Owners of period furniture want a skeleton clock: a key-wound, spring-driven table clock with a pendulum, whose narrow frame leaves the moving works open to view. It shows hours and minutes and does not strike. It is sold through clock shops to people who enjoy looking after it, but who have no workshop.

The owner winds it every fourth Sunday and may stop it while winding. He sets the hands with a finger, corrects the rate, and evens the tick on a shelf that is not quite level, all without tools. Before he carries the clock, he takes the pendulum off by hand. The clock stands in a heated room, under a glass cover that the shops already stock, and runs day and night.

He will not always feel the end of winding coming, so the clock must bear a firm turn of the key against it.

| Need | Target or limit |
|---|---|
| Volume | 50 a year |
| Works cost | at most £1,500 each, with special tools written off over the first 50 |
| Running time on one winding | at least 28 days |
| Room inside the glass cover | 200 x 140 mm, 330 mm high |
| Mass | at most 4 kg |
| Dial, outside diameter | at least 80 mm |
| Timekeeping, once regulated | within 2 minutes a week, at 17 to 25 °C |
| Rate correction by hand | at least 10 minutes a day, either way |
| Shelf out of level, side to side | up to 1° corrected by hand |
| Key | standard 5 mm square, barrel 10 mm across |
| Key torque against the end of winding | 2 N·m |

---

**What four weeks under glass ask for**

Twenty-eight days are 672 hours on one spring. The drive should stay even, or the swing and the rate change as the spring runs down. The cover limits the pendulum, and the key may push with 2 N·m at the end of winding.

**Decisions**

1. **A pendulum of 144 beats a minute.** A half-second pendulum is 248 mm long. The suspension needs 26 mm above the pivot, so under a 330 mm cover and over a 29 mm base it leaves 27 mm for half the bob and its nut. At 144 beats the length is about 173 mm, which leaves room for a 74 mm bob. The clock stands 294 mm high.

2. **A fusee, not a going barrel.** The spring turns its barrel about 8 times. Geared straight to the train at 43 hours a turn, that gives 14 days, with a falling torque. A chain and fusee give 18 turns, or 18 x 43 / 24 = 32 days. The chain's radius runs from 25 mm when the spring is spent to 13.5 mm when it is wound, which evens out a pull that varies by 1.85.

3. **Three helical wheels and a two-leaf pinion.** With a six-leaf pinion, the 86-tooth great wheel turns in 14.3 hours. Four weeks then take 47 turns and 5.2 m of chain, which is 21 turns of a barrel that has 8. The other way is a fourth wheel, with its arbor, collet and bushes, and the cost limit speaks against it. Two leaves at 45° give 43 to 1. The next two meshes are 72 to 6, so the escape wheel turns 43 x 12 x 12 times for one turn of the fusee, and the centre arbor turns once an hour. The tips are cut short, so that the teeth touch near their pitch circles.

4. **The thrust of that pinion.** I plan on 0.73 N·m at the fusee. The tooth force is 0.73 / 0.0486 = 15 N, and at 45° the end thrust is the same. The arbor's domed rear end runs on a spring-steel plate behind the back plate. The leaves run out into a round neck, 1.6 mm across with a 1.5 mm radius, as a square corner there would start a crack.

5. **A deadbeat escapement.** A recoil anchor pushes the train back at every beat, and its rate follows the drive more closely. Here 30 teeth rest on faces concentric with the pallet arbor. Lock is 1° and impulse 2.6°. The drive supplies 2π x 0.73 / (43 x 8640) = 12 µJ a beat. I estimate that 2 µJ reach the pendulum and that it needs 1.

6. **Tapering plates, 5 mm thick and 45 mm apart.** Each weighs about 0.5 kg. Full 120 x 255 mm plates would weigh 1.3 kg each, take the clock to 4.6 kg and hide the works. Four pillars join the plates, and two screws from below hold the frame to a stepped wooden base.

7. **A stop for the end of winding.** On the last turn the chain lifts an arm into the path of a hook on the fusee. The arm meets it about 16.7 mm from the axis: 2 / 0.0167 = 120 N, mostly along the arm, which then bears on the edge of its block. Two 2 mm steady pins, 18 mm apart, take the hook's load to the fusee: 2 / 0.018 = 111 N each from the torque and 60 N each from the push, at most 171 N or 54 MPa in shear. The arm's block has a tenon in the front plate, so it cannot turn.

8. **Adjustments without tools.** A nut under the bob sets the rate. A side knob shifts the suspension 1 mm either way; at the crutch pin, 36 mm below the pivot, that is 1.6° of shelf. The top nut clamps it. The forked rod lifts 3 mm and comes off its spring. A brass rod costs 20.5e-6 x 8 / 2 x 604,800 = 50 seconds a week over the full 8 °C, so I do without a compensated one.

9. **Dial and hands.** The ring is 88.5 mm across. Its edge passes 5.5 mm from the winding axis, which lets a 10 mm key by. A bowed spring lets the minute hand slip on the centre arbor. Wheels of 40 to 40, then 6 to 72, drive the hour hand at 1 to 12.

**Making 50 a year**

Each £1,000 of special tooling adds £20 to a clock, so there are no castings or press tools.

- Plates: free-cutting brass C360, milled; pivot holes reamed in one set-up; lacquered.
- Pillars, barrel, fusee, pipes, bob: turned from C360. The fusee's groove is as wide as a 1 mm saw.
- Wheels: laser-blanked and hobbed in C360, but the hour wheel is turned with its pipe. The centre, third and escape wheels are riveted on collets of ductile C260.
- Pinion arbors: tool steel O1, turned, hobbed, hardened, with ground pivots. The two leaves are chased like a thread.
- Barrel and fusee arbors, stop hook and stop arm: steel C45, oiled.
- Ratchets, clicks, crutch, flat springs and hands: laser-cut.
- Escape wheel: milled, with 0.8 mm root radii for the cutter.
- Base and feet: mahogany, painted black.
- Bought: mainspring, chain, suspension spring, bushes, screws, dowels and taper pins.

**Putting it together**

1. Rivet the wheels to their collets and press them on their arbors.
2. Hook the mainspring between barrel and arbor, and press in the caps.
3. Ream the fusee together with its ratchet and stop hook, dowel them, and pin on the great wheel.
4. Fit bushes, end plate and pillars to the back plate; fit bushes, stop work and stud to the front plate.
5. Stand in fusee and barrel, and lay in the crutch. Turn the centre, third and escape arbors into mesh one by one, then slide in the pallet arbor and clamp the crutch on it.
6. Screw down the front plate, hook on the chain, set up the spring about two turns and clamp its click.
7. Fit motion work, dial and hands, then base, suspension and pendulum.

**Check against the brief**

| Target | Verdict |
|---|---|
| 50 a year | Met: no process needs a larger batch |
| £1,500 | Not costed; three wheels, bought parts and no dies serve it, but parts, labour and special tools must be priced before release |
| 28 days | Met by the gearing: 32 days; the power is to be tested |
| Cover 200 x 140 x 330 mm | Met: 171.6 x 116.6 mm over the feet, 294 mm high |
| 4 kg | Met: 3.08 kg |
| Dial 80 mm | Met: 88.5 mm |
| 2 minutes a week | To be tested; temperature takes up to 50 seconds |
| 10 minutes a day | Met: the nut has 6.2 mm up and 9 mm down on full thread. The smaller gives 6.2 / (2 x 174) = 1.8 %, about 25 minutes, a little less for the rod's mass |
| 1° of shelf | Met: 1.6° either way |
| 5 mm key, 10 mm across | Met, with 0.5 mm beside the dial |
| 2 N·m at the stop | Only the steady pins are worked out; the fusee's press fit on its arbor and the arm's bending must follow. To be tested on the whole path |

Trade-offs that I accept:

- The train has no drive while the key turns, so the owner stops the pendulum first. Maintaining power would add a ratchet and spring to the fusee.
- Fully wound, the chain pulls with 0.73 / 0.0135 = 54 N, 39.9 mm from the barrel's axis. That puts the mainspring nominally at 6 x 54 x 39.9 / (28 x 0.5²) = 1850 MPa. This stays open: its maker must confirm torque and life before release, or the spring must be thicker, and the barrel redrawn to suit.
- The land between the fusee's grooves is only 0.5 mm thick. At 0.8 mm there is room for 15 turns, or 27 days, which misses the target. The land only guides the chain.
- The centre arbor's neck is estimated at 200 to 300 MPa, reversing each hour, against a fatigue limit near 460.
- The pallet faces are hardened and polished, not ground, so the first escapements need checking by hand.
- Taper pins wedge in straight holes, and the set-up click is lifted and clamped by hand.

design.py (build123d, millimetres) builds the pieces and their assembly, and ends with product, the parts list, where each made piece names the folder of its shop programs. Its other words: bodies: what moves as one, the first standing still; joins: how the copies of a body hold; joints: a tree, each at 0 in the pose drawn; after: joints that move first; holds_by: the pair that keeps a setting, or hand, or load; stops: copies that meet at the end of a range; loops: pins that close a linkage; couples: gears, screws, belts and cables; followers: pushed along until they touch; springs: their two ends; cables: drawn only; order: each copy with the way it comes from, and how far; show: about six seconds of the product at work; comes_out: pulls right out; along: threaded on before the wire is fixed; bends: pressed aside as the other moves; in_place: wound, tied or threaded where it sits; yearly: how many are made in a year; spec: the ratings, loads, sizes and flows of such a product; tolerances: datums, sizes and fits that matter, by piece. Part 1 of 2:

FILE: design.py
"""Brass skeleton timepiece: month-going chain fusee, helical train, deadbeat escapement.

The movement is drawn lying on its back plate: x across, h up from the plates' feet, and the
level forward from the inner face of the back plate. A profile lists (diameter, level) and an
outline (x, h); a third number rounds that corner.
"""
from math import acos, atan, cos, degrees, hypot, pi, radians, sin, tan

from build123d import *


PLAY, TIGHT, SHAKE = 0.05, 0.03, 0.15  # running fit, press fit, endshake at each shoulder
LIGHT, LEAD_IN = 0.02, 0.5  # press fit of small or hollow seats, cone on spigots and seats
CUTTER = 0.8  # least inside radius on small milled pieces
PITCH = {1.6: 0.35, 2: 0.4, 2.5: 0.45, 3: 0.5, 4: 0.7}
UP, THROUGH = (Align.CENTER, Align.CENTER, Align.MIN), 100


def polar(r, angle, centre=(0, 0)):
    return centre[0] + r * cos(radians(angle)), centre[1] + r * sin(radians(angle))


def steps(start, *runs):
    """The profile of a stepped shaft, from (diameter, the level where it ends); a third number is the length of a cone that leads to it."""
    levels = [start] + [run[1] for run in runs]
    return [(d, z) for (d, end, *cone), begin in zip(runs, levels) for z in (begin + sum(cone), end)]


def chamfered(profile, rear=0, front=0):
    """Lead-ins of those lengths on a shaft's ends."""
    (d0, z0), *middle, (d1, z1) = profile
    return [(d0 - rear, z0)] * (rear > 0) + [(d0, z0 + rear), *middle, (d1, z1 - front)] + [(d1 - front, z1)] * (front > 0)


def mirrored(half):
    return half + [(-p[0], *p[1:]) for p in reversed(half) if p[0]]


# Base
BOARD, STEP, BASE_CORNER, BASE_EDGE = (171, 116, 7), (132, 86, 8), 2, 0.6
FOOT_H, FOOT_SPACING = 14, (148, 93)
DOWEL, DOWEL_DEPTH, BASE_HOLE = 6, 5, 5.5  # the feet's glued dowels, and room for the base screws
FOOT = [(14, 0), (14, 1.5), (23.6, 3.5, 3.5), (23.6, 8.5, 3.5), (16, 10), (16, FOOT_H), *steps(FOOT_H, (DOWEL - 0.1, FOOT_H + DOWEL_DEPTH - 0.3))]
FLOOR = FOOT_H + BOARD[2] + STEP[2]

# Frame
T, GAP = 5, 45
FACE = GAP + T
TOE, TOE_H, TOE_BEVEL, PLATE_EDGE, PLATE_TOP = 60, 20, 2.4, 0.4, 255
PLATE = [(0, 29), (27.5, 38, 1.6), (41, 0), (TOE, 0), (TOE, TOE_H), (57.5, 20.5, 1.6), (26, 88.5), (23.5, 89, 1.6),
         (15.5, 223, 1.6), (32, 236)]  # rounded inside corners
LOWER_X, LOWER_H, UPPER_X, UPPER_H = 47, 18.5, 16.7, 237.2
LOWER, UPPER = [(-LOWER_X, LOWER_H), (LOWER_X, LOWER_H)], [(-UPPER_X, UPPER_H), (UPPER_X, UPPER_H)]
SPIGOT, PILLAR_TAP, SEAT, SEAT_DEPTH, M4_CLEAR = 7, 11, 7.5, 1.2, 4.5  # under the screws
SPIGOT_PLAY = 0.04  # the turned spigots register the plates
TENON, TENON_BLANK, TENON_PLAY = (7, 6, 1.6), 8.2, 0.12  # keeps the lower pillars and the stop block from turning


def pillar(d):
    """A knopped baluster."""
    half = [*chamfered(steps(0.5 - T, (SPIGOT - SPIGOT_PLAY, 0), (d, 3)), 2 * LEAD_IN), (d - 4, 6, 2), (d - 1.5, 11, 8), (d - 4.5, 17.5, 2), (d, 20.5)]
    return half + [(p[0], GAP - p[1], *p[2:]) for p in reversed(half)]


LOWER_PILLAR, UPPER_PILLAR = steps(0.5 - T, (TENON_BLANK, 0)) + pillar(13.5)[3:], pillar(11)
LOWER_COLLET = [(19.5, 0), (19.5, 1.5), (15.5, 3)]
UPPER_COLLET = [(14, 0), (14, 1.2), (10.5, 2.6)]
STOP_COLLET = [(11, 0), (11, 1.6), (9.8, 2.2)]
LOWER_DISH, UPPER_DISH, DISH_DEPTH = 8.5, 9, 0.5  # turned round the screw heads


class Gear:
    """Involute teeth; the module is the normal one, and a positive helix is right-handed."""

    def __init__(self, module, teeth, width, shift=0, helix=0, tip=None, root=None):
        self.module, self.teeth, self.width, self.shift, self.helix = module, teeth, width, shift, helix
        self.backlash = round(0.06 * module, 2)
        self.r = module * teeth / 2 / cos(radians(helix))
        self.full = round(2 * (self.r + module * (1 + shift)), 2)
        self.tip = tip or self.full
        self.root = root or 2 * (self.r - module * (1.25 - shift))
        self.pressure = atan(tan(radians(20)) / cos(radians(helix)))
        self.base = self.r * cos(self.pressure)

    def half(self, r):
        """Half the angle that a tooth takes up at that radius."""
        slope = acos(self.base / r)
        on_pitch = (pi / 2 + 2 * self.shift * tan(radians(20))) / self.teeth - self.backlash / self.module / self.teeth
        return degrees(on_pitch + tan(self.pressure) - self.pressure - tan(slope) + slope)


# Train: 43 hours a fusee turn, 32 days a winding, 144 turns of the escape wheel an hour
# The tips are cut short, so that the teeth touch close to the pitch circles and roll rather than rub
GREAT, CENTRE_PINION = Gear(0.8, 86, 3, -0.5, 45, tip=97.7), Gear(0.8, 2, 5, 0.5, -45, tip=3.2, root=1.65)  # two leaves, cut like a thread
CENTRE, THIRD_PINION = Gear(0.5, 72, 2, -0.6, -43), Gear(0.5, 6, 4, 0.6, 43, tip=5)
THIRD, ESCAPE_PINION = Gear(0.5, 72, 2, -0.7, 36), Gear(0.5, 6, 4, 0.7, -36, tip=4.6)
GREAT_AT, CENTRE_AT, THIRD_AT, ESCAPE_AT = 3.5, 20, 26, 32  # the wheels' rear faces
CENTRE_PINION_AT, THIRD_PINION_AT, ESCAPE_PINION_AT = GREAT_AT - 1, CENTRE_AT - 1, THIRD_AT - 1
GREAT_RIM, GREAT_ANGLE, CENTRE_RIM, THIRD_RIM = 43.3, 34, 21.5, 19.3

# Deadbeat escapement
ESCAPE_TEETH, ESCAPE_R, ESCAPE_ROOT, ESCAPE_RIM, WHEEL_T = 30, 15, 12.5, 10.5, 2
ESCAPE_PITCH = 360 / ESCAPE_TEETH
ESCAPE_TOOTH = [(ESCAPE_ROOT, 1.3, CUTTER), (ESCAPE_R, 0), (ESCAPE_R, 0.75), (ESCAPE_ROOT, 5.2, CUTTER)]  # radius, angle
SPAN, IMPULSE, LOCK, NIB, PALLET_T = 8.5 * ESCAPE_PITCH, 2.6, 1, 1, 3
PALLET_R = ESCAPE_R * tan(radians(SPAN / 2))
CRUTCH_AT, CRUTCH_L, CRUTCH_PIN, CRUTCH_SLOT, BANK = 2, 36, 2, 3.2, 4
CRUTCH_SEAT, CRUTCH_BOSS, CRUTCH_SCREW_AT = 5, 7.5, CRUTCH_AT + WHEEL_T + 2  # a screw sets the crutch to the pallets
CRUTCH_COLLET = chamfered(steps(CRUTCH_AT, (CRUTCH_SEAT + TIGHT, CRUTCH_AT + WHEEL_T), (CRUTCH_BOSS, CRUTCH_SCREW_AT + 2)), LEAD_IN / 2)
CRUTCH_REACH, CRUTCH_COLLAR = 22, (4.5, 1)  # the pin stands on a collar, and is riveted over the crutch

# Arbors
BARREL_H, FUSEE_H = 43.7, 115.2
CENTRE_H = FUSEE_H + GREAT.r + CENTRE_PINION.r
THIRD_H = CENTRE_H + CENTRE.r + THIRD_PINION.r
ESCAPE_H = THIRD_H + THIRD.r + ESCAPE_PINION.r
PALLET_H = ESCAPE_H + hypot(ESCAPE_R, PALLET_R)
BUSH, BUSH_L, PIVOT, SHOULDER, ARBOR = 3, 3, 0.9, 1.6, 3  # between the plates
THRUST_PIVOT, PINION_NECK, CENTRE_COLLAR, CENTRE_SEAT, CENTRE_PIVOT, NECK = 1.2, 1.6, 4.9, 4, 3, 2  # the centre arbor from the back
OIL_SINKS = {THIRD_H: 3.6, ESCAPE_H: 5.2, PALLET_H: 3.6}
FLANGE, RIVET = 3, 0.3  # wheel collets
CRUTCH_STUD = chamfered(steps(-CRUTCH_REACH, (CRUTCH_PIN, -CRUTCH_COLLAR[1]), (CRUTCH_COLLAR[0], 0), (CRUTCH_PIN + TIGHT, WHEEL_T),
                              (1.5 * CRUTCH_PIN, WHEEL_T + RIVET)), LEAD_IN)
END_PLATE, END_SCREWS = (18, 7, 1), [(-5.5, 0), (5.5, 0)]  # takes the centre pinion's thrust
FRONT_PIVOT, BACK_PIVOT, SQUARE, SQUARE_BLANK = 7.5, 6, 5, 7.1  # squares for a standard 5 mm clock key
TAPER_PINS = {"Long pin": (1.1, 1.6, 14), "Short pin": (1, 1.4, 10), "Small pin": (0.6, 0.9, 6)}  # clock pins: small end, large end, length
PIN, DIAL_PIN, SMALL_PIN = 1.45, 1.3, 0.8  # they wedge in straight holes, as there is no taper broach
COILED = 0.08  # free oversize of an ISO 8750 coiled pin
DOWEL_HOLE, BUSH_HOLE = 1.98, BUSH - LIGHT  # reamed small for bought dowels and bushes

# Motion work and dial
MOTION, HOUR, MINUTE_PINION = Gear(0.7, 40, 2), Gear(0.7, 72, 1.5, 0.53), Gear(0.7, 6, 5, 0.55, tip=6.1)
STUD_ANGLE = 70.5
STUD = polar(2 * MOTION.r, STUD_ANGLE, (0, CENTRE_H))
CANNON_AT, HOUR_AT, BOSS_AT, DIAL_AT, HOUR_HAND_AT, MINUTE_HAND_AT = (FACE + level for level in (2, 5, 7, 8, 11, 12.4))
# A bowed spring on the centre arbor's shoulder presses the cannon wheel, with 11 N, toward the hand collet and its pin
FRICTION_L, FRICTION_W, FRICTION_TIP, FRICTION_FLAT, FRICTION_T, FRICTION_BEND, FRICTION_FREE = 24, 7, 3, 5, 0.3, 7, 5
FRICTION_AT = CANNON_AT - FRICTION_T - (FRICTION_L - FRICTION_FLAT) / 2 * tan(radians(FRICTION_BEND))
HAND_T, HAND_HUB, HAND_SQUARE, PIPE, HOUR_SEAT, STUD_SEAT = 0.6, 10.2, 3, 4, 7, 3
HUB = 5  # thick, so that pressing a motion wheel on leaves the running bore its play
HOUR_GRIP, HOUR_FINGERS, HOUR_LIP = 5.5, 3, 1  # four fingers of the hour collet grip the pipe with their lips
HOUR_COLLET = steps(BOSS_AT, (6.4, BOSS_AT + HOUR_FINGERS), (8.5, HOUR_HAND_AT), (HOUR_SEAT + LIGHT, HOUR_HAND_AT + HAND_T),
                    (HOUR_SEAT + 0.8, HOUR_HAND_AT + HAND_T + RIVET))
HOUR_BORE = steps(BOSS_AT, (HOUR_GRIP, BOSS_AT + HOUR_LIP), (HOUR_GRIP + 0.15, MINUTE_HAND_AT, 0.3))
MINUTE_L, HOUR_L, MOON, MOON_D, MOON_HOLE, MINUTES = 43, 34, 21, 7.4, 5, 110
HAND_COLLET = [(6.4, 0), (6.4, 1.5, 1.1), (3, 1.5)]
HAND_PIN_AT = MINUTE_HAND_AT + HAND_T + HAND_COLLET[-1][1] + (SMALL_PIN + TIGHT) / 2
STUD_PIN_AT = CANNON_AT + MINUTE_PINION.width + SHAKE + SMALL_PIN / 2
DIAL_D, DIAL_BORE, DIAL_T, DIAL_FEET, DIAL_RIVET, DIAL_SPIGOT = 88.5, 62, 1.5, [(12, -35), (-12, 35)], 2.5, 3
DIAL_PIN_AT = GAP - DIAL_PIN / 2 + 0.08  # the hole dips into the plate, so that the pin draws the foot tight
MINUTE_TICK, HOUR_TICK = (42.3, 43.4, 0.2), (32.5, 41, 0.5)  # from, to, depth of the vee; one stroke for each hour
CANNON_PIPE = steps(CANNON_AT, (HUB + LIGHT, CANNON_AT + MOTION.width), (6.5, HOUR_AT), (PIPE - PLAY, MINUTE_HAND_AT + HAND_T - PLAY))
HOUR_WHEEL = chamfered(steps(HOUR_AT + PLAY, (HOUR.tip, HOUR_AT + PLAY + HOUR.width), (11, BOSS_AT), (HOUR_GRIP + 0.05, MINUTE_HAND_AT - 0.2)), 0, LEAD_IN)
MINUTE_BLANK = steps(CANNON_AT, (HUB + LIGHT, CANNON_AT + MOTION.width), (MINUTE_PINION.tip, CANNON_AT + MINUTE_PINION.width))
MINUTE_STUD = steps(GAP + 0.5, (STUD_SEAT + TIGHT, FACE), (4.5, CANNON_AT - PLAY), (NECK - PLAY, STUD_PIN_AT + 1.2))
DIAL_FOOT = chamfered(steps(GAP - 2.5, (DIAL_SPIGOT - PLAY, FACE), (5, DIAL_AT), (DIAL_RIVET + TIGHT, DIAL_AT + DIAL_T)), LEAD_IN)

COVE = 1.5  # radius of the round neck that the centre pinion's leaves run out into
COVE_AT, COLLAR_AT = CENTRE_PINION_AT + CENTRE_PINION.width + COVE, CENTRE_AT - 2 * FLANGE
# The rear pivot's domed end runs on the end plate
CENTRE_ARBOR = [(THRUST_PIVOT - PLAY, SHAKE - T, 0.4), (THRUST_PIVOT - PLAY, SHAKE)] + chamfered(steps(
    SHAKE + LEAD_IN, (PINION_NECK, CENTRE_PINION_AT), (CENTRE_PINION.tip, COLLAR_AT),
    (CENTRE_COLLAR, CENTRE_AT - FLANGE), (CENTRE_SEAT + TIGHT, CENTRE_AT + WHEEL_T + RIVET), (CENTRE_SEAT - 0.1, GAP - SHAKE, LEAD_IN),
    (CENTRE_PIVOT - PLAY, FRICTION_AT), (NECK - PLAY, HAND_PIN_AT + 1.3)), 0, 0.3)


def pivoted(*runs):
    """An arbor between two thin pivots with round ends and bevelled shoulders."""
    pivot, bevel = [(PIVOT - PLAY, -BUSH_L, 0.3), (PIVOT - PLAY, SHAKE), (SHOULDER, SHAKE)], SHAKE + 0.7
    return pivot + steps(bevel, *runs, (ARBOR - 0.1, GAP - bevel, LEAD_IN)) + [(d, GAP - z, *corner) for d, z, *corner in reversed(pivot)]


def pinion_arbor(pinion, at):
    return pivoted((ARBOR - 0.1, at), (pinion.tip, at + pinion.width), (ARBOR + TIGHT, at + pinion.width + FLANGE + WHEEL_T + RIVET))


def wheel_collet(bore):
    return steps(-FLANGE, (bore + 4.5, 0), (bore + 2 + TIGHT, WHEEL_T), (bore + 2.8, WHEEL_T + RIVET))


THIRD_ARBOR, ESCAPE_ARBOR = pinion_arbor(THIRD_PINION, THIRD_PINION_AT), pinion_arbor(ESCAPE_PINION, ESCAPE_PINION_AT)
PALLETS_AT = ESCAPE_AT + (WHEEL_T - PALLET_T) / 2
PALLET_SEAT = ARBOR + TIGHT / 2  # a lighter press, as both are hard and ground
PALLET_ARBOR = pivoted((ARBOR - PLAY, PALLETS_AT - 2), (4, PALLETS_AT), (PALLET_SEAT, PALLETS_AT + PALLET_T))

# Barrel
BARREL_D, BARREL_BORE, REBATE, BARREL_AT, BARREL_END, CAP_T, JOURNAL, CORE = 78, 73, 75.2, 10.5, 44.3, 2, 10, 20
SPRING_T, SPRING_W, SPRING_COILS, EYE, HOOK_D, HOOK_SEAT, HOOK_L = 0.5, 28, 20, 4.6, 3, 2.2, 2.5
BARREL_MID = (BARREL_AT + BARREL_END) / 2
BARREL_CAP, PRY_NOTCH = chamfered(steps(0, (REBATE + 3 * TIGHT, CAP_T)), 0, LEAD_IN), 4
SPRING_HOOK = chamfered(steps(-HOOK_L, (HOOK_SEAT + LIGHT, 0), (HOOK_D, SPRING_T + 0.1), (EYE - 0.2, SPRING_T + 0.6)), LEAD_IN)
SETUP_TEETH, SETUP_R, SETUP_ROOT, SETUP_T, SETUP_WASHER = 24, 15.5, 13.3, 3, (11, 1)
SETUP_LEAN = 2.2  # the teeth push straight at the click's screw
SETUP_PIN_AT = FACE + SETUP_T + SETUP_WASHER[1] + SHAKE + PIN / 2
BARREL_ARBOR = chamfered(steps(0.5 - T, (BACK_PIVOT - PLAY, SHAKE), (JOURNAL - PLAY, BARREL_AT + CAP_T + SHAKE), (CORE, BARREL_END - CAP_T - SHAKE),
                               (JOURNAL - PLAY, GAP - SHAKE), (FRONT_PIVOT - PLAY, FACE - LEAD_IN), (SQUARE_BLANK, FACE + 11, LEAD_IN)), 2 * LEAD_IN, 1.2)
SETUP_PIVOT = (-1.4, 74.5)
SETUP_NOSE = (-SETUP_PIVOT[0], BARREL_H - SETUP_PIVOT[1])  # the ratchet's centre, seen from the click
SETUP_CLICK = [polar(SETUP_ROOT + 0.15, 45.1, SETUP_NOSE), polar(17.5, 41.7, SETUP_NOSE), (3.9, 5.8), (-4.5, 8, 16), (-10, 13.5), (-11.1, 12.1),
               (-8, 7, 6), (-4.8, 5.1), (-7.5, -2.8, 6), (8.5, -9.5, 16)]

# Fusee
RATCHET_TEETH, RATCHET_R, RATCHET_ROOT, RATCHET_PINS, FUSEE_BORE = 72, 29, 27.3, [(12, 0), (-12, 0)], 8
RATCHET_AT = GREAT_AT + GREAT.width + PLAY
FUSEE_AT, FUSEE_END, GROOVE_AT, GROOVE_W, GROOVE_DEPTH, LEAD, TURNS = RATCHET_AT + WHEEL_T, 40.5, 12, 1, 1.1, 1.5, 18
WIDE, NARROW = 25, 13.5  # the chain's radius when run down and when wound
FUSEE_WASHER = (20, 1)
FUSEE_WASHER_AT = GREAT_AT + PLAY - 2 * SHAKE - FUSEE_WASHER[1]
FUSEE_PIN_AT = FUSEE_WASHER_AT - TAPER_PINS["Long pin"][1] / 2
FUSEE_ARBOR = chamfered(steps(0.5 - T, (BACK_PIVOT - PLAY, SHAKE), (FUSEE_BORE - PLAY, FUSEE_END - 11), (FUSEE_BORE + 0.04, FUSEE_END, 2 * LEAD_IN),
                              (JOURNAL, GAP - SHAKE), (FRONT_PIVOT - PLAY, FACE - LEAD_IN), (SQUARE_BLANK, FACE + 7, LEAD_IN)), 2 * LEAD_IN, 2.5)


def groove_floor(turn):
    """The radius falls as the spring's pull rises; beyond its working turns the groove runs out."""
    working = min(max(turn, 0), TURNS)
    return WIDE / (1 + ((WIDE / NARROW) ** 2 - 1) * working / TURNS) ** 0.5 - CHAIN_H / 2 + 8 * abs(turn - working)


CHAIN_W, CHAIN_H, LINK, CHAIN_HOOK_T, CHAIN_END, BARREL_TURNS, DEAD_TURN = 0.8, 1.8, 4.5, 0.5, 40.7, 7, 0.7
BARB_SLOT, BARB_W, BARB_SLANT = (2.4, 1.6), 1.6, 30  # the slot in the barrel is undercut, so that the chain's pull draws its hook in
BARB_X, BARB_Y = polar(BARREL_D / 2, BARB_SLANT)
CREST = [round(2 * (groove_floor(n) + GROOVE_DEPTH), 1) for n in range(TURNS + 1)]
FUSEE = [*steps(FUSEE_AT, (CREST[0], GROOVE_AT + LEAD / 2)), *((CREST[n], GROOVE_AT + n * LEAD, 12) for n in (2, 6, 11)), (CREST[-1], FUSEE_END)]
HOOK_PIN, HOOK_PIN_L, HOOK_PIN_R, HOOK_SLOT, HOOK_FLOOR, HOOK_SAW = 1, 5, 21, 0.8, 19.2, 20  # the chain hooks round a pin in a sawn slot
CLICK_R, CLICK_NOSE, CLICK_STUD_D, CLICK_SEAT = 36.5, -22, 3.5, 3  # winding click
CLICK_STUD = steps(0, (CLICK_SEAT + TIGHT, GREAT.width), (CLICK_STUD_D, GREAT.width + WHEEL_T + 0.15), (5.5, GREAT.width + WHEEL_T + 1.1))
CLICK_SPRING_T, CLICK_SPRING_M, CLICK_SPRING_SCREWS = 0.8, 1.6, [polar(45, -80), polar(45, -92)]

FUSEE_ANGLE = GREAT_ANGLE + CLICK_NOSE + 9 * 360 / RATCHET_TEETH
CHAIN_ANGLE = 57
WOUND = 3 + (180 + CHAIN_ANGLE - FUSEE_ANGLE) / 360
CHAIN_AT = GROOVE_AT + WOUND * LEAD

# Stop work
STOP, STOP_ANGLE, STOP_D, STOP_AT, STOP_FLOOR, STOP_PIVOT, STOP_T, LEAF_T = (-14.8, 92.8), 19, 9, 31, 38.5, 34.4, 2, 0.3
STOP_EYE = 3.2  # from the arm's pivot to its edges
STOP_HOOK_T, STOP_HOOK_R, STOP_HOOK_ANGLE, STOP_SCREWS, STEADY_PINS, STOP_LIFT = 1.5, 18, 52, [(0, 9), (0, -9)], [(9, 0), (-9, 0)], 10.6
STOP_ARM = [(-4, -STOP_EYE, 3), (3, -STOP_EYE, 3), (11, 2.6, 3), (18.7, 2.6), (18.7, 4.1), (9.5, 5), (9.5, 8.3, 0.6), (7.5, 8.3, 0.6), (6, STOP_EYE),
            (-2, STOP_EYE), (-2.5, STOP_FLOOR - STOP_PIVOT), (-4, STOP_FLOOR - STOP_PIVOT)]
STOP_LEAF = [(-7.5, 4.5, 1), (-7.5, -8, 1), (9, -8, 1), (9, 1, 0.5), (6, 1, 0.5), (6, -1, 0.4), (7, -2, 0.4), (7, -6, 0.5), (-5.5, -6), (-5.5, -4.8), (4.5, -4.8, 3), (4.5, 4.5, 3)]
LEAF_BEND_AT, LEAF_BEND = -3, 10

# Suspension
BLOCK_TOP, BLOCK_H, BLOCK_DEEP, SWING_AT, SHIFT = 260.3, 13, 18, -T - 11, 1
BLOCK_FOOT, SPINDLE_H = BLOCK_TOP - BLOCK_H, BLOCK_TOP - 2.5
BLOCK = [(11.5, BLOCK_FOOT), (13.2, BLOCK_TOP - 4, 20), (13.2, BLOCK_TOP)]
BLOCK_SCREWS, HANGER_D, SPINDLE_D, STEM, KEEPER, KEEPER_AT = [(-8, 250.8), (8, 250.8)], 5, 3, 2.5, 1, (-11, SWING_AT + 1.65)
KEEPER_NECK, KEEPER_GROOVE = 2, 1.3
SLIT, SLIT_DEPTH, CHOP, BLADE, CHOP_PIN = 1.6, 4.2, 4, 6, (1.5, 9)
HANG_H = PALLET_H + BLADE / 2
STEM_THREAD_AT, NUT_RECESS = BLOCK_TOP + 0.1, (2.7, 0.3)  # the nut clamps the block before its thread ends
HANGER = steps(HANG_H, (8, BLOCK_FOOT), (HANGER_D - PLAY, BLOCK_TOP - 0.8), (STEM, BLOCK_TOP + 5))
KNOB_AT, KNOB_SEAT = -23.9, 2.5
KNOB_SINK = 0.4  # the spindle's end is riveted flush into this countersink
KNOB = [(8, 0), (15.2, 0.8, 0.6), (15.2, 2.2)]

SPINDLE = [(KNOB_SEAT + 2 * KNOB_SINK, KNOB_AT)] + steps(
    KNOB_AT + KNOB_SINK, (KNOB_SEAT + TIGHT, KNOB_AT + KNOB[-1][1]), (SPINDLE_D - PLAY, KEEPER_AT[0] - KEEPER_GROOVE / 2),
    (KEEPER_NECK, KEEPER_AT[0] + KEEPER_GROOVE / 2), (SPINDLE_D - PLAY, -7), (STEM, 3))
NUT = [(10, 0), (13.4, 1.7), (13.4, 2.8)]
KNURL_PITCH, KNURL_DEPTH = 0.7, 0.1

# Pendulum: 144 beats a minute
ROD_T, ROD_W, ROD_TOP, ROD_END, TAIL_IN = 4, 12, PALLET_H - BLADE / 2, 34.5, 7
HOOK_H, HOOK_SLANT, UNHOOK = ROD_TOP - CHOP / 2 - (SLIT - CHOP_PIN[0]) / 2, 45, 3  # the forked top hooks on the spring's pin, and lifts off
BOB_H, BOB_D, BOB_T, RATE_TRAVEL = 65.3, 74, 8.5, 12.5
ROD = [(ROD_W / 2, ROD_END), (ROD_W / 2, BOB_H + BOB_D / 2 + 10), (3.5, ROD_TOP)]
BOB = [(BOB_D, 0), (BOB_D, 6), (BOB_D / 2, BOB_T, 130), (0, BOB_T)]
BOB_AT = SWING_AT - ROD_T / 2 - PLAY
STRAP, STRAP_SCREWS = (28, 36, 1.5), [(-10, 0), (10, 0)]


def outline(points):
    with BuildSketch() as sketch:
        with BuildLine():
            FilletPolyline([p[:2] for p in points], radius=[p[2] if len(p) > 2 else 0 for p in points], close=True)
        make_face()
    return sketch.sketch


def section(profile):
    points = [(0, profile[0][1]), *((p[0] / 2, *p[1:]) for p in profile)]
    return outline(points + [(0, profile[-1][1])] * (profile[-1][0] > 0))


def turned(profile, bore=0):
    with BuildPart() as part:
        revolve(Plane.XZ * section(profile), Axis.Z)
        if bore:
            Hole(bore / 2, THROUGH)
    return part.part


def drilled(d, start, along, depth, point=False):
    """The room that a drill leaves."""
    return Plane(start, z_dir=along) * turned([(d, 0), (d, depth), (0, depth + 0.3 * d)] if point else [(d, 0), (d, depth)])


def cross_hole(d, level):
    return drilled(d, (0, -10, level), (0, 1, 0), 20)


def tapped(d, start, along, depth):
    """A blind thread, with the tapping drill's hole under it."""
    return [drilled(d, start, along, depth), drilled(d - PITCH[d], start, along, depth + 3 * PITCH[d], point=True)]


def milled_round(shape, level, length):
    """What is milled away round a square or a tenon."""
    with BuildPart() as part:
        with BuildSketch(Plane.XY.offset(level)):
            Circle(8)
            add(shape, mode=Mode.SUBTRACT)
        extrude(amount=length)
    return part.part


def flats(across, level):
    with BuildSketch() as square:
        Rectangle(across, across)
    return milled_round(square.sketch, level, 12)


def tenon(play=0):
    with BuildSketch() as sketch:
        RectangleRounded(TENON[0] - play, TENON[1] - play, TENON[2] - play / 2)
    return sketch.sketch


def knurled(profile, bore):
    """A knob or nut with a straight knurl on its rim."""
    r, top = profile[-1][0] / 2, profile[-1][1]
    with BuildPart() as part:
        add(turned(profile, bore))
        with BuildSketch():
            with PolarLocations(r, round(2 * pi * r / KNURL_PITCH)):
                add(outline([(-KNURL_DEPTH, 0), (KNURL_DEPTH / 2, -KNURL_PITCH / 3), (KNURL_DEPTH / 2, KNURL_PITCH / 3)]))
        extrude(amount=top, mode=Mode.SUBTRACT)
    return part.part


def teeth(gear, level=0, run_out=0):
    """A full gear with a tooth along +x at half its width; the teeth go on by the run-out."""
    base, root, tip, pitch = gear.base, gear.root / 2, gear.tip / 2, 360 / gear.teeth
    start = max(base, root)
    flank = [(r, gear.half(r)) for r in (start + (tip - start) * (k / 5) ** 1.5 for k in range(6))]
    with BuildSketch() as sketch:
        with BuildLine():
            edges = [Spline([polar(r, side * a) for r, a in flank]) for side in (-1, 1)]
            if root < base:
                edges += [Line(polar(root, side * flank[0][1]), polar(base, side * flank[0][1])) for side in (-1, 1)]
            edges += [CenterArc((0, 0), tip, -flank[-1][1], 2 * flank[-1][1]), CenterArc((0, 0), root, flank[0][1], pitch - 2 * flank[0][1])]
            add([e.rotate(Axis.Z, k * pitch) for k in range(1, gear.teeth) for line in edges for e in line.edges()])
        make_face()
    twist = degrees(gear.width * tan(radians(gear.helix)) / gear.r)
    face, length = Pos(Z=level) * Rot(Z=-twist / 2) * sketch.face(), gear.width + run_out
    if twist:
        return Solid.extrude_linear_with_rotation(face, (0, 0, level), (0, 0, length), twist * (length / gear.width))
    return Solid.extrude(face, (0, 0, length))


def crossings(rim, hub, spokes, width, boss=None):
    """The openings between a wheel's spokes."""
    with BuildSketch() as sketch:
        Circle(rim)
        Circle(hub, mode=Mode.SUBTRACT)
        with PolarLocations(rim / 2, spokes):
            Rectangle(rim + 1, width, mode=Mode.SUBTRACT)
        if boss:
            with Locations((boss, 0)):
                Circle(3.6, mode=Mode.SUBTRACT)
        fillet(sketch.vertices(), 0.5)
    return sketch.sketch


def saw_teeth(count, tip, root, lean=0):
    """Ratchet teeth whose steep faces look anticlockwise."""
    return outline([polar(r, k * 360 / count - back) for k in range(count) for r, back in ((tip, lean), (root, 0))])


def make_base():
    with BuildPart() as part:
        for (w, d, h), z in ((BOARD, 0), (STEP, BOARD[2])):
            with BuildSketch(Plane.XY.offset(z)):
                RectangleRounded(w, d, BASE_CORNER)
            extrude(amount=h)
            chamfer(part.faces().sort_by(Axis.Z)[-1].edges(), BASE_EDGE)
        with GridLocations(*FOOT_SPACING, 2, 2):
            Cylinder(DOWEL / 2, DOWEL_DEPTH, align=UP, mode=Mode.SUBTRACT)
        with GridLocations(2 * LOWER_X, 0, 2, 1):
            Hole(BASE_HOLE / 2)
    return part.part


def make_foot():
    return turned(FOOT)


def plate_outline():
    with BuildSketch() as sketch:
        add(outline(mirrored(PLATE)))
        with BuildLine():
            x, h = PLATE[-1]
            ThreePointArc((x, h), (0, PLATE_TOP), (-x, h))
            Line((-x, h), (x, h))
        make_face()
    return sketch.sketch


# Holes through the plates: diameter and places
SHARED_HOLES = [(SPIGOT, UPPER), (BUSH_HOLE, [(0, h) for h in OIL_SINKS])]
FRONT_REAMED = SHARED_HOLES + [(SPIGOT, LOWER), (FRONT_PIVOT, [(0, BARREL_H), (0, FUSEE_H)]), (CENTRE_PIVOT, [(0, CENTRE_H)]), (STUD_SEAT, [STUD]),
                               (DIAL_SPIGOT, [(x, CENTRE_H + h) for x, h in DIAL_FEET])]
BACK_REAMED = SHARED_HOLES + [(BACK_PIVOT, [(0, BARREL_H), (0, FUSEE_H)]), (BUSH_HOLE, [(0, CENTRE_H)])]
FRONT_TAPPED, BACK_TAPPED = [(3, [SETUP_PIVOT])], [(3, BLOCK_SCREWS), (2, [(x, CENTRE_H + h) for x, h in END_SCREWS])]
FRONT_MORTISES, BACK_MORTISES = [Pos(STOP) * Rot(Z=STOP_ANGLE)], [Pos(p) for p in LOWER]


def plate(holes, mortises):
    with BuildPart() as part:
        extrude(plate_outline(), T, dir=(0, 0, 1))
        chamfer(part.faces().sort_by(Axis.Z)[-1].edges(), PLATE_EDGE)
        with BuildSketch(Plane.XZ.offset(-TOE_H - 1)):
            for side in (-1, 1):
                add(outline([(side * (TOE - TOE_BEVEL), T), (side * (TOE + 1), T), (side * (TOE + 1), T - TOE_BEVEL - 1)]))
        extrude(amount=TOE_H + 2, dir=(0, -1, 0), mode=Mode.SUBTRACT)
        for d, places in holes:
            with Locations(places):
                Hole(d / 2)
        with BuildSketch():
            with Locations(mortises):
                add(tenon())
        extrude(amount=T, mode=Mode.SUBTRACT)
        for h, d in OIL_SINKS.items():
            with Locations((0, h, T)):
                CounterSinkHole(BUSH_HOLE / 2, d / 2, counter_sink_angle=90)
    return part.part


def make_front_plate():
    return plate(FRONT_REAMED + FRONT_TAPPED, FRONT_MORTISES)


def crutch_slot():
    """Its ends bank the pendulum."""
    reach = BANK - degrees((CRUTCH_SLOT - CRUTCH_PIN) / 2 / CRUTCH_L)
    with BuildSketch() as sketch:
        with BuildLine() as line:
            CenterArc((0, PALLET_H), CRUTCH_L, -90 - reach, 2 * reach)
        SlotArc(line.edge(), CRUTCH_SLOT)
    return sketch.sketch


def make_back_plate():
    with BuildPart() as part:
        add(plate(BACK_REAMED + BACK_TAPPED, BACK_MORTISES))
        extrude(crutch_slot(), T, both=True, mode=Mode.SUBTRACT)
    return part.part


def make_upper_pillar(profile=UPPER_PILLAR):
    with BuildPart() as part:
        add(turned(profile))
        for end, way in ((profile[0], 1), (profile[-1], -1)):
            add(tapped(4, (0, 0, end[1]), (0, 0, way), PILLAR_TAP), mode=Mode.SUBTRACT)
    return part.part


def make_lower_pillar():
    with BuildPart() as part:
        add(make_upper_pillar(LOWER_PILLAR))
        add(milled_round(tenon(TENON_PLAY), 0, -T), mode=Mode.SUBTRACT)
        add(cross_hole(4, GAP / 2), mode=Mode.SUBTRACT)  # M4 for the base screw
    return part.part


def screw_collet(profile, dish=0):
    top = profile[-1][1]
    with BuildPart() as part:
        add(turned(profile))
        with Locations((0, 0, top)):
            CounterBoreHole(M4_CLEAR / 2, SEAT / 2, SEAT_DEPTH)
        if dish:
            add(turned([(SEAT, top - DISH_DEPTH), (dish, top)]), mode=Mode.SUBTRACT)
    return part.part


def make_lower_collet():
    return screw_collet(LOWER_COLLET, LOWER_DISH)


def make_upper_collet():
    return screw_collet(UPPER_COLLET, UPPER_DISH)


def make_stop_collet():
    return screw_collet(STOP_COLLET)


def make_end_plate():
    with BuildPart() as part:
        with BuildSketch():
            SlotOverall(*END_PLATE[:2])
            with Locations(END_SCREWS):
                Circle(1.1, mode=Mode.SUBTRACT)
        extrude(amount=END_PLATE[2])
    return part.part


def barb_slot():
    with BuildSketch(Plane((BARB_X, BARB_Y, CHAIN_END), x_dir=(0, 1, 0), z_dir=(1, 0, 0))) as sketch:
        SlotOverall(*BARB_SLOT)
    return sketch.sketch


def make_barrel():
    with BuildPart() as part:
        add(turned(steps(BARREL_AT, (BARREL_D, BARREL_END)), BARREL_BORE))
        with Locations((0, 0, BARREL_AT), (0, 0, BARREL_END - CAP_T)):
            Cylinder(REBATE / 2, CAP_T, align=UP, mode=Mode.SUBTRACT)
        add(drilled(HOOK_SEAT, (BARREL_D / 2, 0, BARREL_MID), (-1, 0, 0), 4), mode=Mode.SUBTRACT)
        extrude(barb_slot(), 5, both=True, mode=Mode.SUBTRACT)
    return part.part


def make_barrel_cap():
    with BuildPart() as part:
        add(turned(BARREL_CAP, JOURNAL))
        with Locations((REBATE / 2, 0)):
            Hole(PRY_NOTCH / 2, CAP_T + 1)  # for the lever that lifts it
    return part.part


def make_barrel_arbor():
    with BuildPart() as part:
        add(turned(BARREL_ARBOR))
        add([flats(SQUARE, FACE), cross_hole(PIN, SETUP_PIN_AT)], mode=Mode.SUBTRACT)
        add(drilled(HOOK_SEAT, (*polar(CORE / 2, CHAIN_ANGLE), BARREL_MID), (*polar(-1, CHAIN_ANGLE), 0), 2 * HOOK_L, point=True), mode=Mode.SUBTRACT)
    return part.part


def make_spring_hook():
    return turned(SPRING_HOOK)


def make_mainspring():
    """Half circles about two centres, with an eye near each end."""
    inner, outer = CORE / 2 + SPRING_T / 2, BARREL_BORE / 2 - SPRING_T / 2
    grow = (outer - inner) / (2 * SPRING_COILS)
    with BuildPart() as part:
        with BuildSketch(Plane.XY.offset(-SPRING_W / 2)):
            with BuildLine():
                for side in (-SPRING_T / 2, SPRING_T / 2):
                    for k in range(2 * SPRING_COILS + 1):
                        ThreePointArc([polar(inner + grow * k + side, 180 * k + a, (0, -grow * (k % 2))) for a in (-90, 0, 90)])
                for r, angle in ((inner, -90), (outer, 90)):
                    Line(polar(r - SPRING_T / 2, angle), polar(r + SPRING_T / 2, angle))
            make_face()
        extrude(amount=SPRING_W)
        pulled = (EYE - HOOK_D) / 2 - PLAY
        add([drilled(EYE, (r - 0.8, y, 0), (1, 0, 0), 1.2) for r, y in ((inner, pulled), (outer, -pulled))], mode=Mode.SUBTRACT)
    return part.part


def make_setup_ratchet():
    with BuildPart() as part:
        with BuildSketch():
            add(saw_teeth(SETUP_TEETH, SETUP_R, SETUP_ROOT, SETUP_LEAN))
            Rectangle(SQUARE + 0.2, SQUARE + 0.2, mode=Mode.SUBTRACT)
        extrude(amount=SETUP_T)
    return part.part


def make_setup_washer():
    with BuildPart() as part:
        with BuildSketch():
            Circle(SETUP_WASHER[0] / 2)
            Rectangle(SQUARE + 0.2, SQUARE + 0.2, mode=Mode.SUBTRACT)
        extrude(amount=SETUP_WASHER[1])
    return part.part


SETUP_SCREW = (3.2, 6, 1)  # hole, counterbore, its depth


def make_setup_click():
    with BuildPart() as part:
        extrude(outline(SETUP_CLICK), SETUP_T, dir=(0, 0, 1))
        with Locations((0, 0, SETUP_T)):
            CounterBoreHole(SETUP_SCREW[0] / 2, SETUP_SCREW[1] / 2, SETUP_SCREW[2])
    return part.part


def spiral_groove():
    """The fusee's groove as one solid, ruled between four right-handed spirals."""
    def spiral(turn, out, ahead):
        places = [turn + k / 36 for k in range(37)]
        return Edge.make_spline([(*polar(groove_floor(n) + out, 360 * n), GROOVE_AT + n * LEAD + ahead) for n in places], parameters=places)

    corners = [(0, -GROOVE_W / 2), (3, -GROOVE_W / 2), (3, GROOVE_W / 2), (0, GROOVE_W / 2)]
    turns = [[spiral(n, *corner) for corner in corners] for n in range(-1, TURNS + 1)]
    walls = [Face.make_surface_from_curves(four[k - 1], four[k]) for four in turns for k in range(4)]
    ends = [Face(Wire.make_polygon([edge @ end for edge in turns[-end]])) for end in (0, 1)]
    return Solid(Shell(walls + ends))


def make_fusee():
    with BuildPart() as part:
        add(turned(FUSEE, FUSEE_BORE))
        add([drilled(DOWEL_HOLE, (*at, FUSEE_AT), (0, 0, 1), 7, point=True) for at in RATCHET_PINS], mode=Mode.SUBTRACT)
        add([drilled(DOWEL_HOLE, (*at, FUSEE_END), (0, 0, -1), 5.5, point=True) for at in STEADY_PINS], mode=Mode.SUBTRACT)
        for at in STOP_SCREWS:
            add(tapped(2, (*at, FUSEE_END), (0, 0, -1), 4), mode=Mode.SUBTRACT)
        add(drilled(HOOK_PIN, (HOOK_PIN_R, 0, FUSEE_AT), (0, 0, 1), HOOK_PIN_L + 0.2, point=True), mode=Mode.SUBTRACT)
        with Locations((HOOK_FLOOR + HOOK_SAW / 2, 0, GROOVE_AT)):
            Cylinder(HOOK_SAW / 2, HOOK_SLOT, mode=Mode.SUBTRACT)
        add(spiral_groove(), mode=Mode.SUBTRACT, clean=False)
    return part.part


def make_fusee_arbor():
    with BuildPart() as part:
        add(turned(FUSEE_ARBOR))
        add([flats(SQUARE, FACE), cross_hole(PIN, FUSEE_PIN_AT)], mode=Mode.SUBTRACT)
    return part.part


def make_fusee_washer():
    return turned(steps(0, FUSEE_WASHER), FUSEE_BORE + 0.2)


def make_winding_ratchet():
    with BuildPart() as part:
        extrude(saw_teeth(RATCHET_TEETH, RATCHET_R, RATCHET_ROOT), WHEEL_T, dir=(0, 0, 1))
        Hole(FUSEE_BORE / 2 + 0.1)
        with Locations(RATCHET_PINS):
            Hole(DOWEL_HOLE / 2)
    return part.part


def chain(turns, place):
    """Links that swell at each rivet; place(turn) gives the radius, angle and level of their inner edge."""
    count = 2 * round(turns * pi * 2 * place(turns / 2)[0] / LINK)
    rings = []
    for k in range(count + 1):
        r, angle, level = place(turns * k / count)
        top = CHAIN_H - 0.35 * (k % 2)
        rings.append(Wire.make_polygon([(*polar(r + out, angle), level + side * CHAIN_W / 2) for out, side in ((0, -1), (top, -1), (top, 1), (0, 1))]))
    return Solid.make_loft(rings, ruled=True)


def make_barrel_chain():
    """Its flat hook bears on the slot's undercut end, and stops short of the mainspring."""
    lead, first = (CHAIN_END - CHAIN_AT) / (BARREL_TURNS - DEAD_TURN), (BARB_SLANT + 4) / 360
    r, face = BARREL_D / 2 + 0.02, BARB_Y + BARB_SLOT[0] / 2 - PLAY
    barb = [((radius**2 - y**2) ** 0.5, y) for radius, y in (
        (r, face), (BARREL_BORE / 2 + 0.3, face), (BARREL_BORE / 2 + 0.3, face - BARB_W), (r + CHAIN_H, face - BARB_W))]
    with BuildPart() as hook:
        with BuildSketch(Plane.XY.offset(CHAIN_END)):
            add(outline(barb + [polar(r + out, 360 * first + 1) for out in (CHAIN_H - 0.4, 0.1)]))
        extrude(amount=CHAIN_HOOK_T / 2, both=True)
    return chain(BARREL_TURNS - first, lambda n: (r, 360 * (first + n), CHAIN_END - lead * max(first + n - DEAD_TURN, 0))) + hook.part.solid()


def make_fusee_chain():
    with BuildPart() as hook:
        with BuildSketch(Plane((HOOK_PIN_R, 0, GROOVE_AT))):
            Circle(1.6)
            add(outline([(0, 0), (WIDE + 0.2 - HOOK_PIN_R, 0), (WIDE + 0.2 - HOOK_PIN_R, 2), (0, 1.6)]))
            Circle(HOOK_PIN / 2 + 0.06, mode=Mode.SUBTRACT)
            Rectangle(4, HOOK_PIN, rotation=-45, align=(Align.MIN, Align.CENTER), mode=Mode.SUBTRACT)
        extrude(amount=CHAIN_HOOK_T / 2, both=True)
    return chain(WOUND, lambda n: (groove_floor(n) + 0.03, 360 * n, GROOVE_AT + n * LEAD)) + hook.part.solid()


def wheel(gear, openings, bore):
    with BuildPart() as part:
        add(teeth(gear))
        Hole(bore / 2)
        if openings:
            extrude(openings, gear.width, dir=(0, 0, 1), mode=Mode.SUBTRACT)
    return part.part


GREAT_CROSSINGS = (GREAT_RIM, 14, 5, 2.5, CLICK_R)
CENTRE_CROSSINGS, THIRD_CROSSINGS, ESCAPE_CROSSINGS = (CENTRE_RIM, 6, 5, 2), (THIRD_RIM, 5.5, 5, 2), (ESCAPE_RIM, 4.5, 4, 2)

def make_great_wheel():
    with BuildPart() as part:
        add(wheel(GREAT, crossings(*GREAT_CROSSINGS), FUSEE_BORE))
        with Locations((CLICK_R, 0)):
            Hole(CLICK_SEAT / 2)
        with Locations(CLICK_SPRING_SCREWS):
            Hole(CLICK_SPRING_M / 2)
    return part.part


def make_winding_click():
    with BuildPart() as part:
        with BuildSketch():
            add(outline([polar(RATCHET_ROOT + 0.15, CLICK_NOSE + 0.1), polar(30.3, CLICK_NOSE + 0.1), (*polar(34.6, -13.5), 6), (39.9, -1.5, 3),
                         (39.9, 4.5, 3), (33.2, 4.5, 3), (*polar(32.5, -7), 6), polar(29.6, -16.8)]))
            with Locations((CLICK_R, 0)):
                Circle(CLICK_STUD_D / 2 + 0.1, mode=Mode.SUBTRACT)
        extrude(amount=WHEEL_T)
    return part.part


def make_click_stud():
    return turned(CLICK_STUD)


def make_click_spring():
    """A foot on the wheel's rim, and a bowed blade whose tip presses the click's back."""
    with BuildPart() as part:
        with BuildSketch():
            with BuildLine():
                ThreePointArc(polar(34.2, -13.5), polar(39.6, -36), polar(GREAT_RIM, -62))
                CenterArc((0, 0), GREAT_RIM, -62, -34)
                Line(polar(GREAT_RIM, -96), polar(46.9, -96))
                CenterArc((0, 0), 46.9, -96, 24)
                Line(polar(46.9, -72), polar(44.6, -62))
                ThreePointArc(polar(44.6, -62), polar(40.8, -36), polar(35.2, -13))
                Line(polar(35.2, -13), polar(34.2, -13.5))
            make_face()
            with Locations(CLICK_SPRING_SCREWS):
                Circle(CLICK_SPRING_M / 2 + 0.1, mode=Mode.SUBTRACT)
        extrude(amount=CLICK_SPRING_T)
    return part.part


def make_stop_hook():
    with BuildPart() as part:
        with BuildSketch():
            Circle(13)
            add(outline([polar(r, STOP_HOOK_ANGLE + a) for r, a in ((0, 0), (STOP_HOOK_R, 0), (STOP_HOOK_R, 8), (12.5, 55))]))
            Circle(JOURNAL / 2 + 0.1, mode=Mode.SUBTRACT)
            with Locations(STOP_SCREWS):
                Circle(1.1, mode=Mode.SUBTRACT)
            with Locations(STEADY_PINS):
                Circle(DOWEL_HOLE / 2, mode=Mode.SUBTRACT)
        extrude(amount=STOP_HOOK_T)
    return part.part


STOP_BLOCK = steps(STOP_AT, (STOP_D, GAP - LEAF_T), (TENON_BLANK, GAP + 3))


def make_stop_block():
    with BuildPart() as part:
        add(turned(STOP_BLOCK))
        add(milled_round(tenon(TENON_PLAY), GAP - LEAF_T, T), mode=Mode.SUBTRACT)
        add([drilled(4, (0, 0, STOP_AT), (0, 0, 1), GAP), cross_hole(DOWEL_HOLE, STOP_PIVOT)], mode=Mode.SUBTRACT)
        with Locations((0, 0, STOP_AT)):
            Box(STOP_D, STOP_T + 0.2, STOP_FLOOR - STOP_AT, align=UP, mode=Mode.SUBTRACT)
    return part.part


def make_stop_arm():
    with BuildPart() as part:
        extrude(outline(STOP_ARM), STOP_T, dir=(0, 0, 1))
        Hole(1.05)
    return part.part


def stop_leaf():
    with BuildSketch() as sketch:
        add(outline(STOP_LEAF))
        add(tenon(-0.2), mode=Mode.SUBTRACT)
    return sketch.sketch


def make_stop_spring():
    """The blade is bent back from the plate, and presses the arm's horn."""
    with BuildPart() as part:
        with BuildSketch(Plane.XZ):
            with BuildLine():
                FilletPolyline((-9, 0), (LEAF_BEND_AT, 0), polar(14, -LEAF_BEND, (LEAF_BEND_AT, 0)), radius=5 * LEAF_T)
                offset(amount=LEAF_T, side=Side.LEFT)
            make_face()
        extrude(amount=9, both=True)
        with BuildSketch():
            add(stop_leaf())
            with Locations((-2, 0)):
                pad = Rectangle(14, 10, mode=Mode.SUBTRACT)
        extrude(amount=4, both=True, mode=Mode.INTERSECT)
        extrude(stop_leaf() & pad, LEAF_T, dir=(0, 0, 1))
    return part.part


def arbor(profile, pinion, at, run_out=0):
    """The pinion is cut from the solid."""
    with BuildPart() as part:
        add(turned(profile))
        with Locations((0, 0, at)):
            Cylinder(pinion.tip, pinion.width + run_out, align=UP, mode=Mode.SUBTRACT)
        add(teeth(pinion, at, run_out))
    return part.part


def make_centre_arbor():
    with BuildPart() as part:
        add(arbor(CENTRE_ARBOR, CENTRE_PINION, CENTRE_PINION_AT, COVE))
        with Locations((0, 0, COVE_AT)):
            Torus(PINION_NECK / 2 + COVE, COVE, mode=Mode.SUBTRACT)
        add(cross_hole(SMALL_PIN, HAND_PIN_AT), mode=Mode.SUBTRACT)
    return part.part


def make_third_arbor():
    return arbor(THIRD_ARBOR, THIRD_PINION, THIRD_PINION_AT)


def make_escape_arbor():
    return arbor(ESCAPE_ARBOR, ESCAPE_PINION, ESCAPE_PINION_AT)


def make_centre_collet():
    return turned(wheel_collet(CENTRE_SEAT), CENTRE_SEAT)


def make_wheel_collet():
    return turned(wheel_collet(ARBOR), ARBOR)


def make_centre_wheel():
    return wheel(CENTRE, crossings(*CENTRE_CROSSINGS), CENTRE_SEAT + 2)


def make_third_wheel():
    return wheel(THIRD, crossings(*THIRD_CROSSINGS), ARBOR + 2)


def make_escape_wheel():
    with BuildPart() as part:
        with BuildSketch():
            add(outline([(*polar(r, a + k * ESCAPE_PITCH), *corner) for k in range(ESCAPE_TEETH) for r, a, *corner in ESCAPE_TOOTH]))
            add(crossings(*ESCAPE_CROSSINGS), mode=Mode.SUBTRACT)
            Circle(ARBOR / 2 + 1, mode=Mode.SUBTRACT)
        extrude(amount=WHEEL_T)
    return part.part


def make_pallet_arbor():
    return turned(PALLET_ARBOR)


def make_pallets():
    """Both locking faces are arcs about the arbor; the entry pallet is on the left."""
    inner, outer, touch = PALLET_R - NIB / 2, PALLET_R + NIB / 2, 90 - SPAN / 2
    locking, letting_off = touch + (IMPULSE - LOCK) / 2, touch - (IMPULSE + LOCK) / 2
    with BuildPart() as part:
        with BuildSketch() as sketch:
            with BuildLine():
                for side, inner_tip, outer_tip in ((-1, letting_off, locking), (1, locking, letting_off)):
                    tip, heel, toe, knee = (polar(r, side * a - 90) for r, a in ((inner, inner_tip), (inner, touch + 11), (outer, outer_tip), (outer, touch + 18)))
                    RadiusArc(tip, heel, -side * inner)
                    RadiusArc(toe, knee, -side * outer)
                    Line(tip, toe)
                    Line(heel, (0, -4))
                    Line(knee, (0, 5))
            make_face()
            for corner, radius in (((0, -4), 6), ((0, 5), 3), *((polar(inner, side * (touch + 11) - 90), CUTTER) for side in (-1, 1))):
                fillet(sketch.vertices().sort_by_distance(corner)[0], radius)
            Circle(ARBOR / 2, mode=Mode.SUBTRACT)
        extrude(amount=PALLET_T)
    return part.part


def make_crutch():
    """Its eye goes round the escape arbor."""
    with BuildPart() as part:
        with BuildSketch():
            with Locations((0, -CRUTCH_L / 2)):
                Rectangle(2.5, CRUTCH_L)
            for h, radius in ((0, 4.5), (ESCAPE_H - PALLET_H, 6), (-CRUTCH_L, 3)):
                with Locations((0, h)):
                    Circle(radius)
            for h, d in ((0, CRUTCH_SEAT), (ESCAPE_H - PALLET_H, 8), (-CRUTCH_L, CRUTCH_PIN)):
                with Locations((0, h)):
                    Circle(d / 2, mode=Mode.SUBTRACT)
        extrude(amount=WHEEL_T)
    return part.part


def make_crutch_pin():
    return turned(CRUTCH_STUD)


def make_crutch_collet():
    with BuildPart() as part:
        add(turned(CRUTCH_COLLET, ARBOR))
        add(drilled(2, (0, 0, CRUTCH_SCREW_AT), (0, 1, 0), CRUTCH_BOSS), mode=Mode.SUBTRACT)  # M2
    return part.part


def make_suspension_block():
    with BuildPart() as part:
        extrude(Pos(Z=-T) * outline(mirrored(BLOCK)), BLOCK_DEEP, dir=(0, 0, -1))
        with Locations([Pos(x, h, -T - BLOCK_DEEP) * Rot(X=180) for x, h in BLOCK_SCREWS]):
            CounterBoreHole(1.7, 3, 2, BLOCK_DEEP)
        with BuildSketch(Plane((0, BLOCK_FOOT, SWING_AT), x_dir=(1, 0, 0), z_dir=(0, 1, 0))):
            SlotCenterToCenter(2 * SHIFT, HANGER_D)
        extrude(amount=BLOCK_H, mode=Mode.SUBTRACT)
        add(drilled(SPINDLE_D, (-BLOCK[-1][0], SPINDLE_H, SWING_AT), (1, 0, 0), BLOCK[-1][0]), mode=Mode.SUBTRACT)
        add(drilled(KEEPER, (KEEPER_AT[0], BLOCK_TOP, KEEPER_AT[1]), (0, -1, 0), 5.5, point=True), mode=Mode.SUBTRACT)
    return part.part


def make_hanger():
    with BuildPart() as part:
        add(turned(HANGER))
        add([cross_hole(STEM, SPINDLE_H), cross_hole(PIN, HANG_H + CHOP / 2)], mode=Mode.SUBTRACT)
        with Locations((0, 0, HANG_H)):
            Box(10, SLIT, SLIT_DEPTH, align=UP, mode=Mode.SUBTRACT)
    return part.part


def make_beat_spindle():
    return turned(SPINDLE)


def make_beat_knob():
    with BuildPart() as part:
        add(knurled(KNOB, KNOB_SEAT))
        Cone(KNOB_SEAT / 2 + KNOB_SINK, KNOB_SEAT / 2, KNOB_SINK, align=UP, mode=Mode.SUBTRACT)
    return part.part


def make_knurled_nut():
    with BuildPart() as part:
        add(knurled(NUT, STEM))
        Cylinder(NUT_RECESS[0] / 2, NUT_RECESS[1], align=UP, mode=Mode.SUBTRACT)
    return part.part


def make_spring_chop():
    """The lower chop, with the pin that the pendulum hooks on."""
    with BuildPart() as part:
        Box(SLIT - 0.1, CHOP, ROD_T)
        Cylinder(CHOP_PIN[0] / 2, CHOP_PIN[1], rotation=(0, 90, 0))
    return part.part


def make_suspension_spring():
    with BuildPart() as part:
        Box(0.1, BLADE, ROD_T)
        with Locations((0, (BLADE + CHOP) / 2)):
            Box(SLIT - 0.1, CHOP, ROD_T)
            Cylinder(PIN / 2, SLIT, rotation=(0, 90, 0), mode=Mode.SUBTRACT)
    return part.part


# Slots in the rod: height of the middle, length between centres, width
ROD_SLOTS = {"slit for the spring": (ROD_TOP, 2 * (CHOP + UNHOOK), SLIT), "slot for the crutch pin": (PALLET_H - CRUTCH_L, 2 * UNHOOK + 2, CRUTCH_PIN + PLAY)}


def hook_slot():
    """From the pin's seat down and out through the rod's front."""
    with BuildSketch(Plane((0, HOOK_H, ROD_T / 2), x_dir=(0, 1, 0), z_dir=(1, 0, 0))) as sketch:
        SlotCenterPoint(polar(ROD_T / 2, 90 + HOOK_SLANT), (0, 0), SLIT)
    return sketch.sketch


def make_pendulum_rod():
    with BuildPart() as part:
        with BuildSketch():
            add(outline(mirrored(ROD)))
            for h, length, width in ROD_SLOTS.values():
                with Locations((0, h)):
                    SlotCenterToCenter(length, width, rotation=90, mode=Mode.SUBTRACT)
        extrude(amount=ROD_T)
        extrude(hook_slot(), ROD_W, both=True, mode=Mode.SUBTRACT)
        add(tapped(STEM, (0, ROD_END, ROD_T / 2), (0, 1, 0), TAIL_IN + 1), mode=Mode.SUBTRACT)
    return part.part


def make_bob():
    with BuildPart() as part:
        add(turned(BOB))
        Box(ROD_W + 2 * PLAY, BOB_D, ROD_T + 2 * PLAY, align=UP, mode=Mode.SUBTRACT)
        for at in STRAP_SCREWS:
            add(tapped(2, (*at, 0), (0, 0, 1), 3.5), mode=Mode.SUBTRACT)
    return part.part


def make_bob_strap():
    with BuildPart() as part:
        with BuildSketch():
            RectangleRounded(*STRAP[:2], 6)
            with Locations(STRAP_SCREWS):
                Circle(1.1, mode=Mode.SUBTRACT)
        extrude(amount=STRAP[2])
    return part.part


def friction_leaf():
    with BuildSketch() as sketch:
        waist = [(FRICTION_FLAT / 2 + 1, FRICTION_W / 2), (FRICTION_L / 2, FRICTION_TIP / 2, 0.8)]
        add(outline(mirrored(waist + [(x, -y, *corner) for x, y, *corner in reversed(waist)])))
        Circle(NECK / 2 + PLAY, mode=Mode.SUBTRACT)
    return sketch.sketch
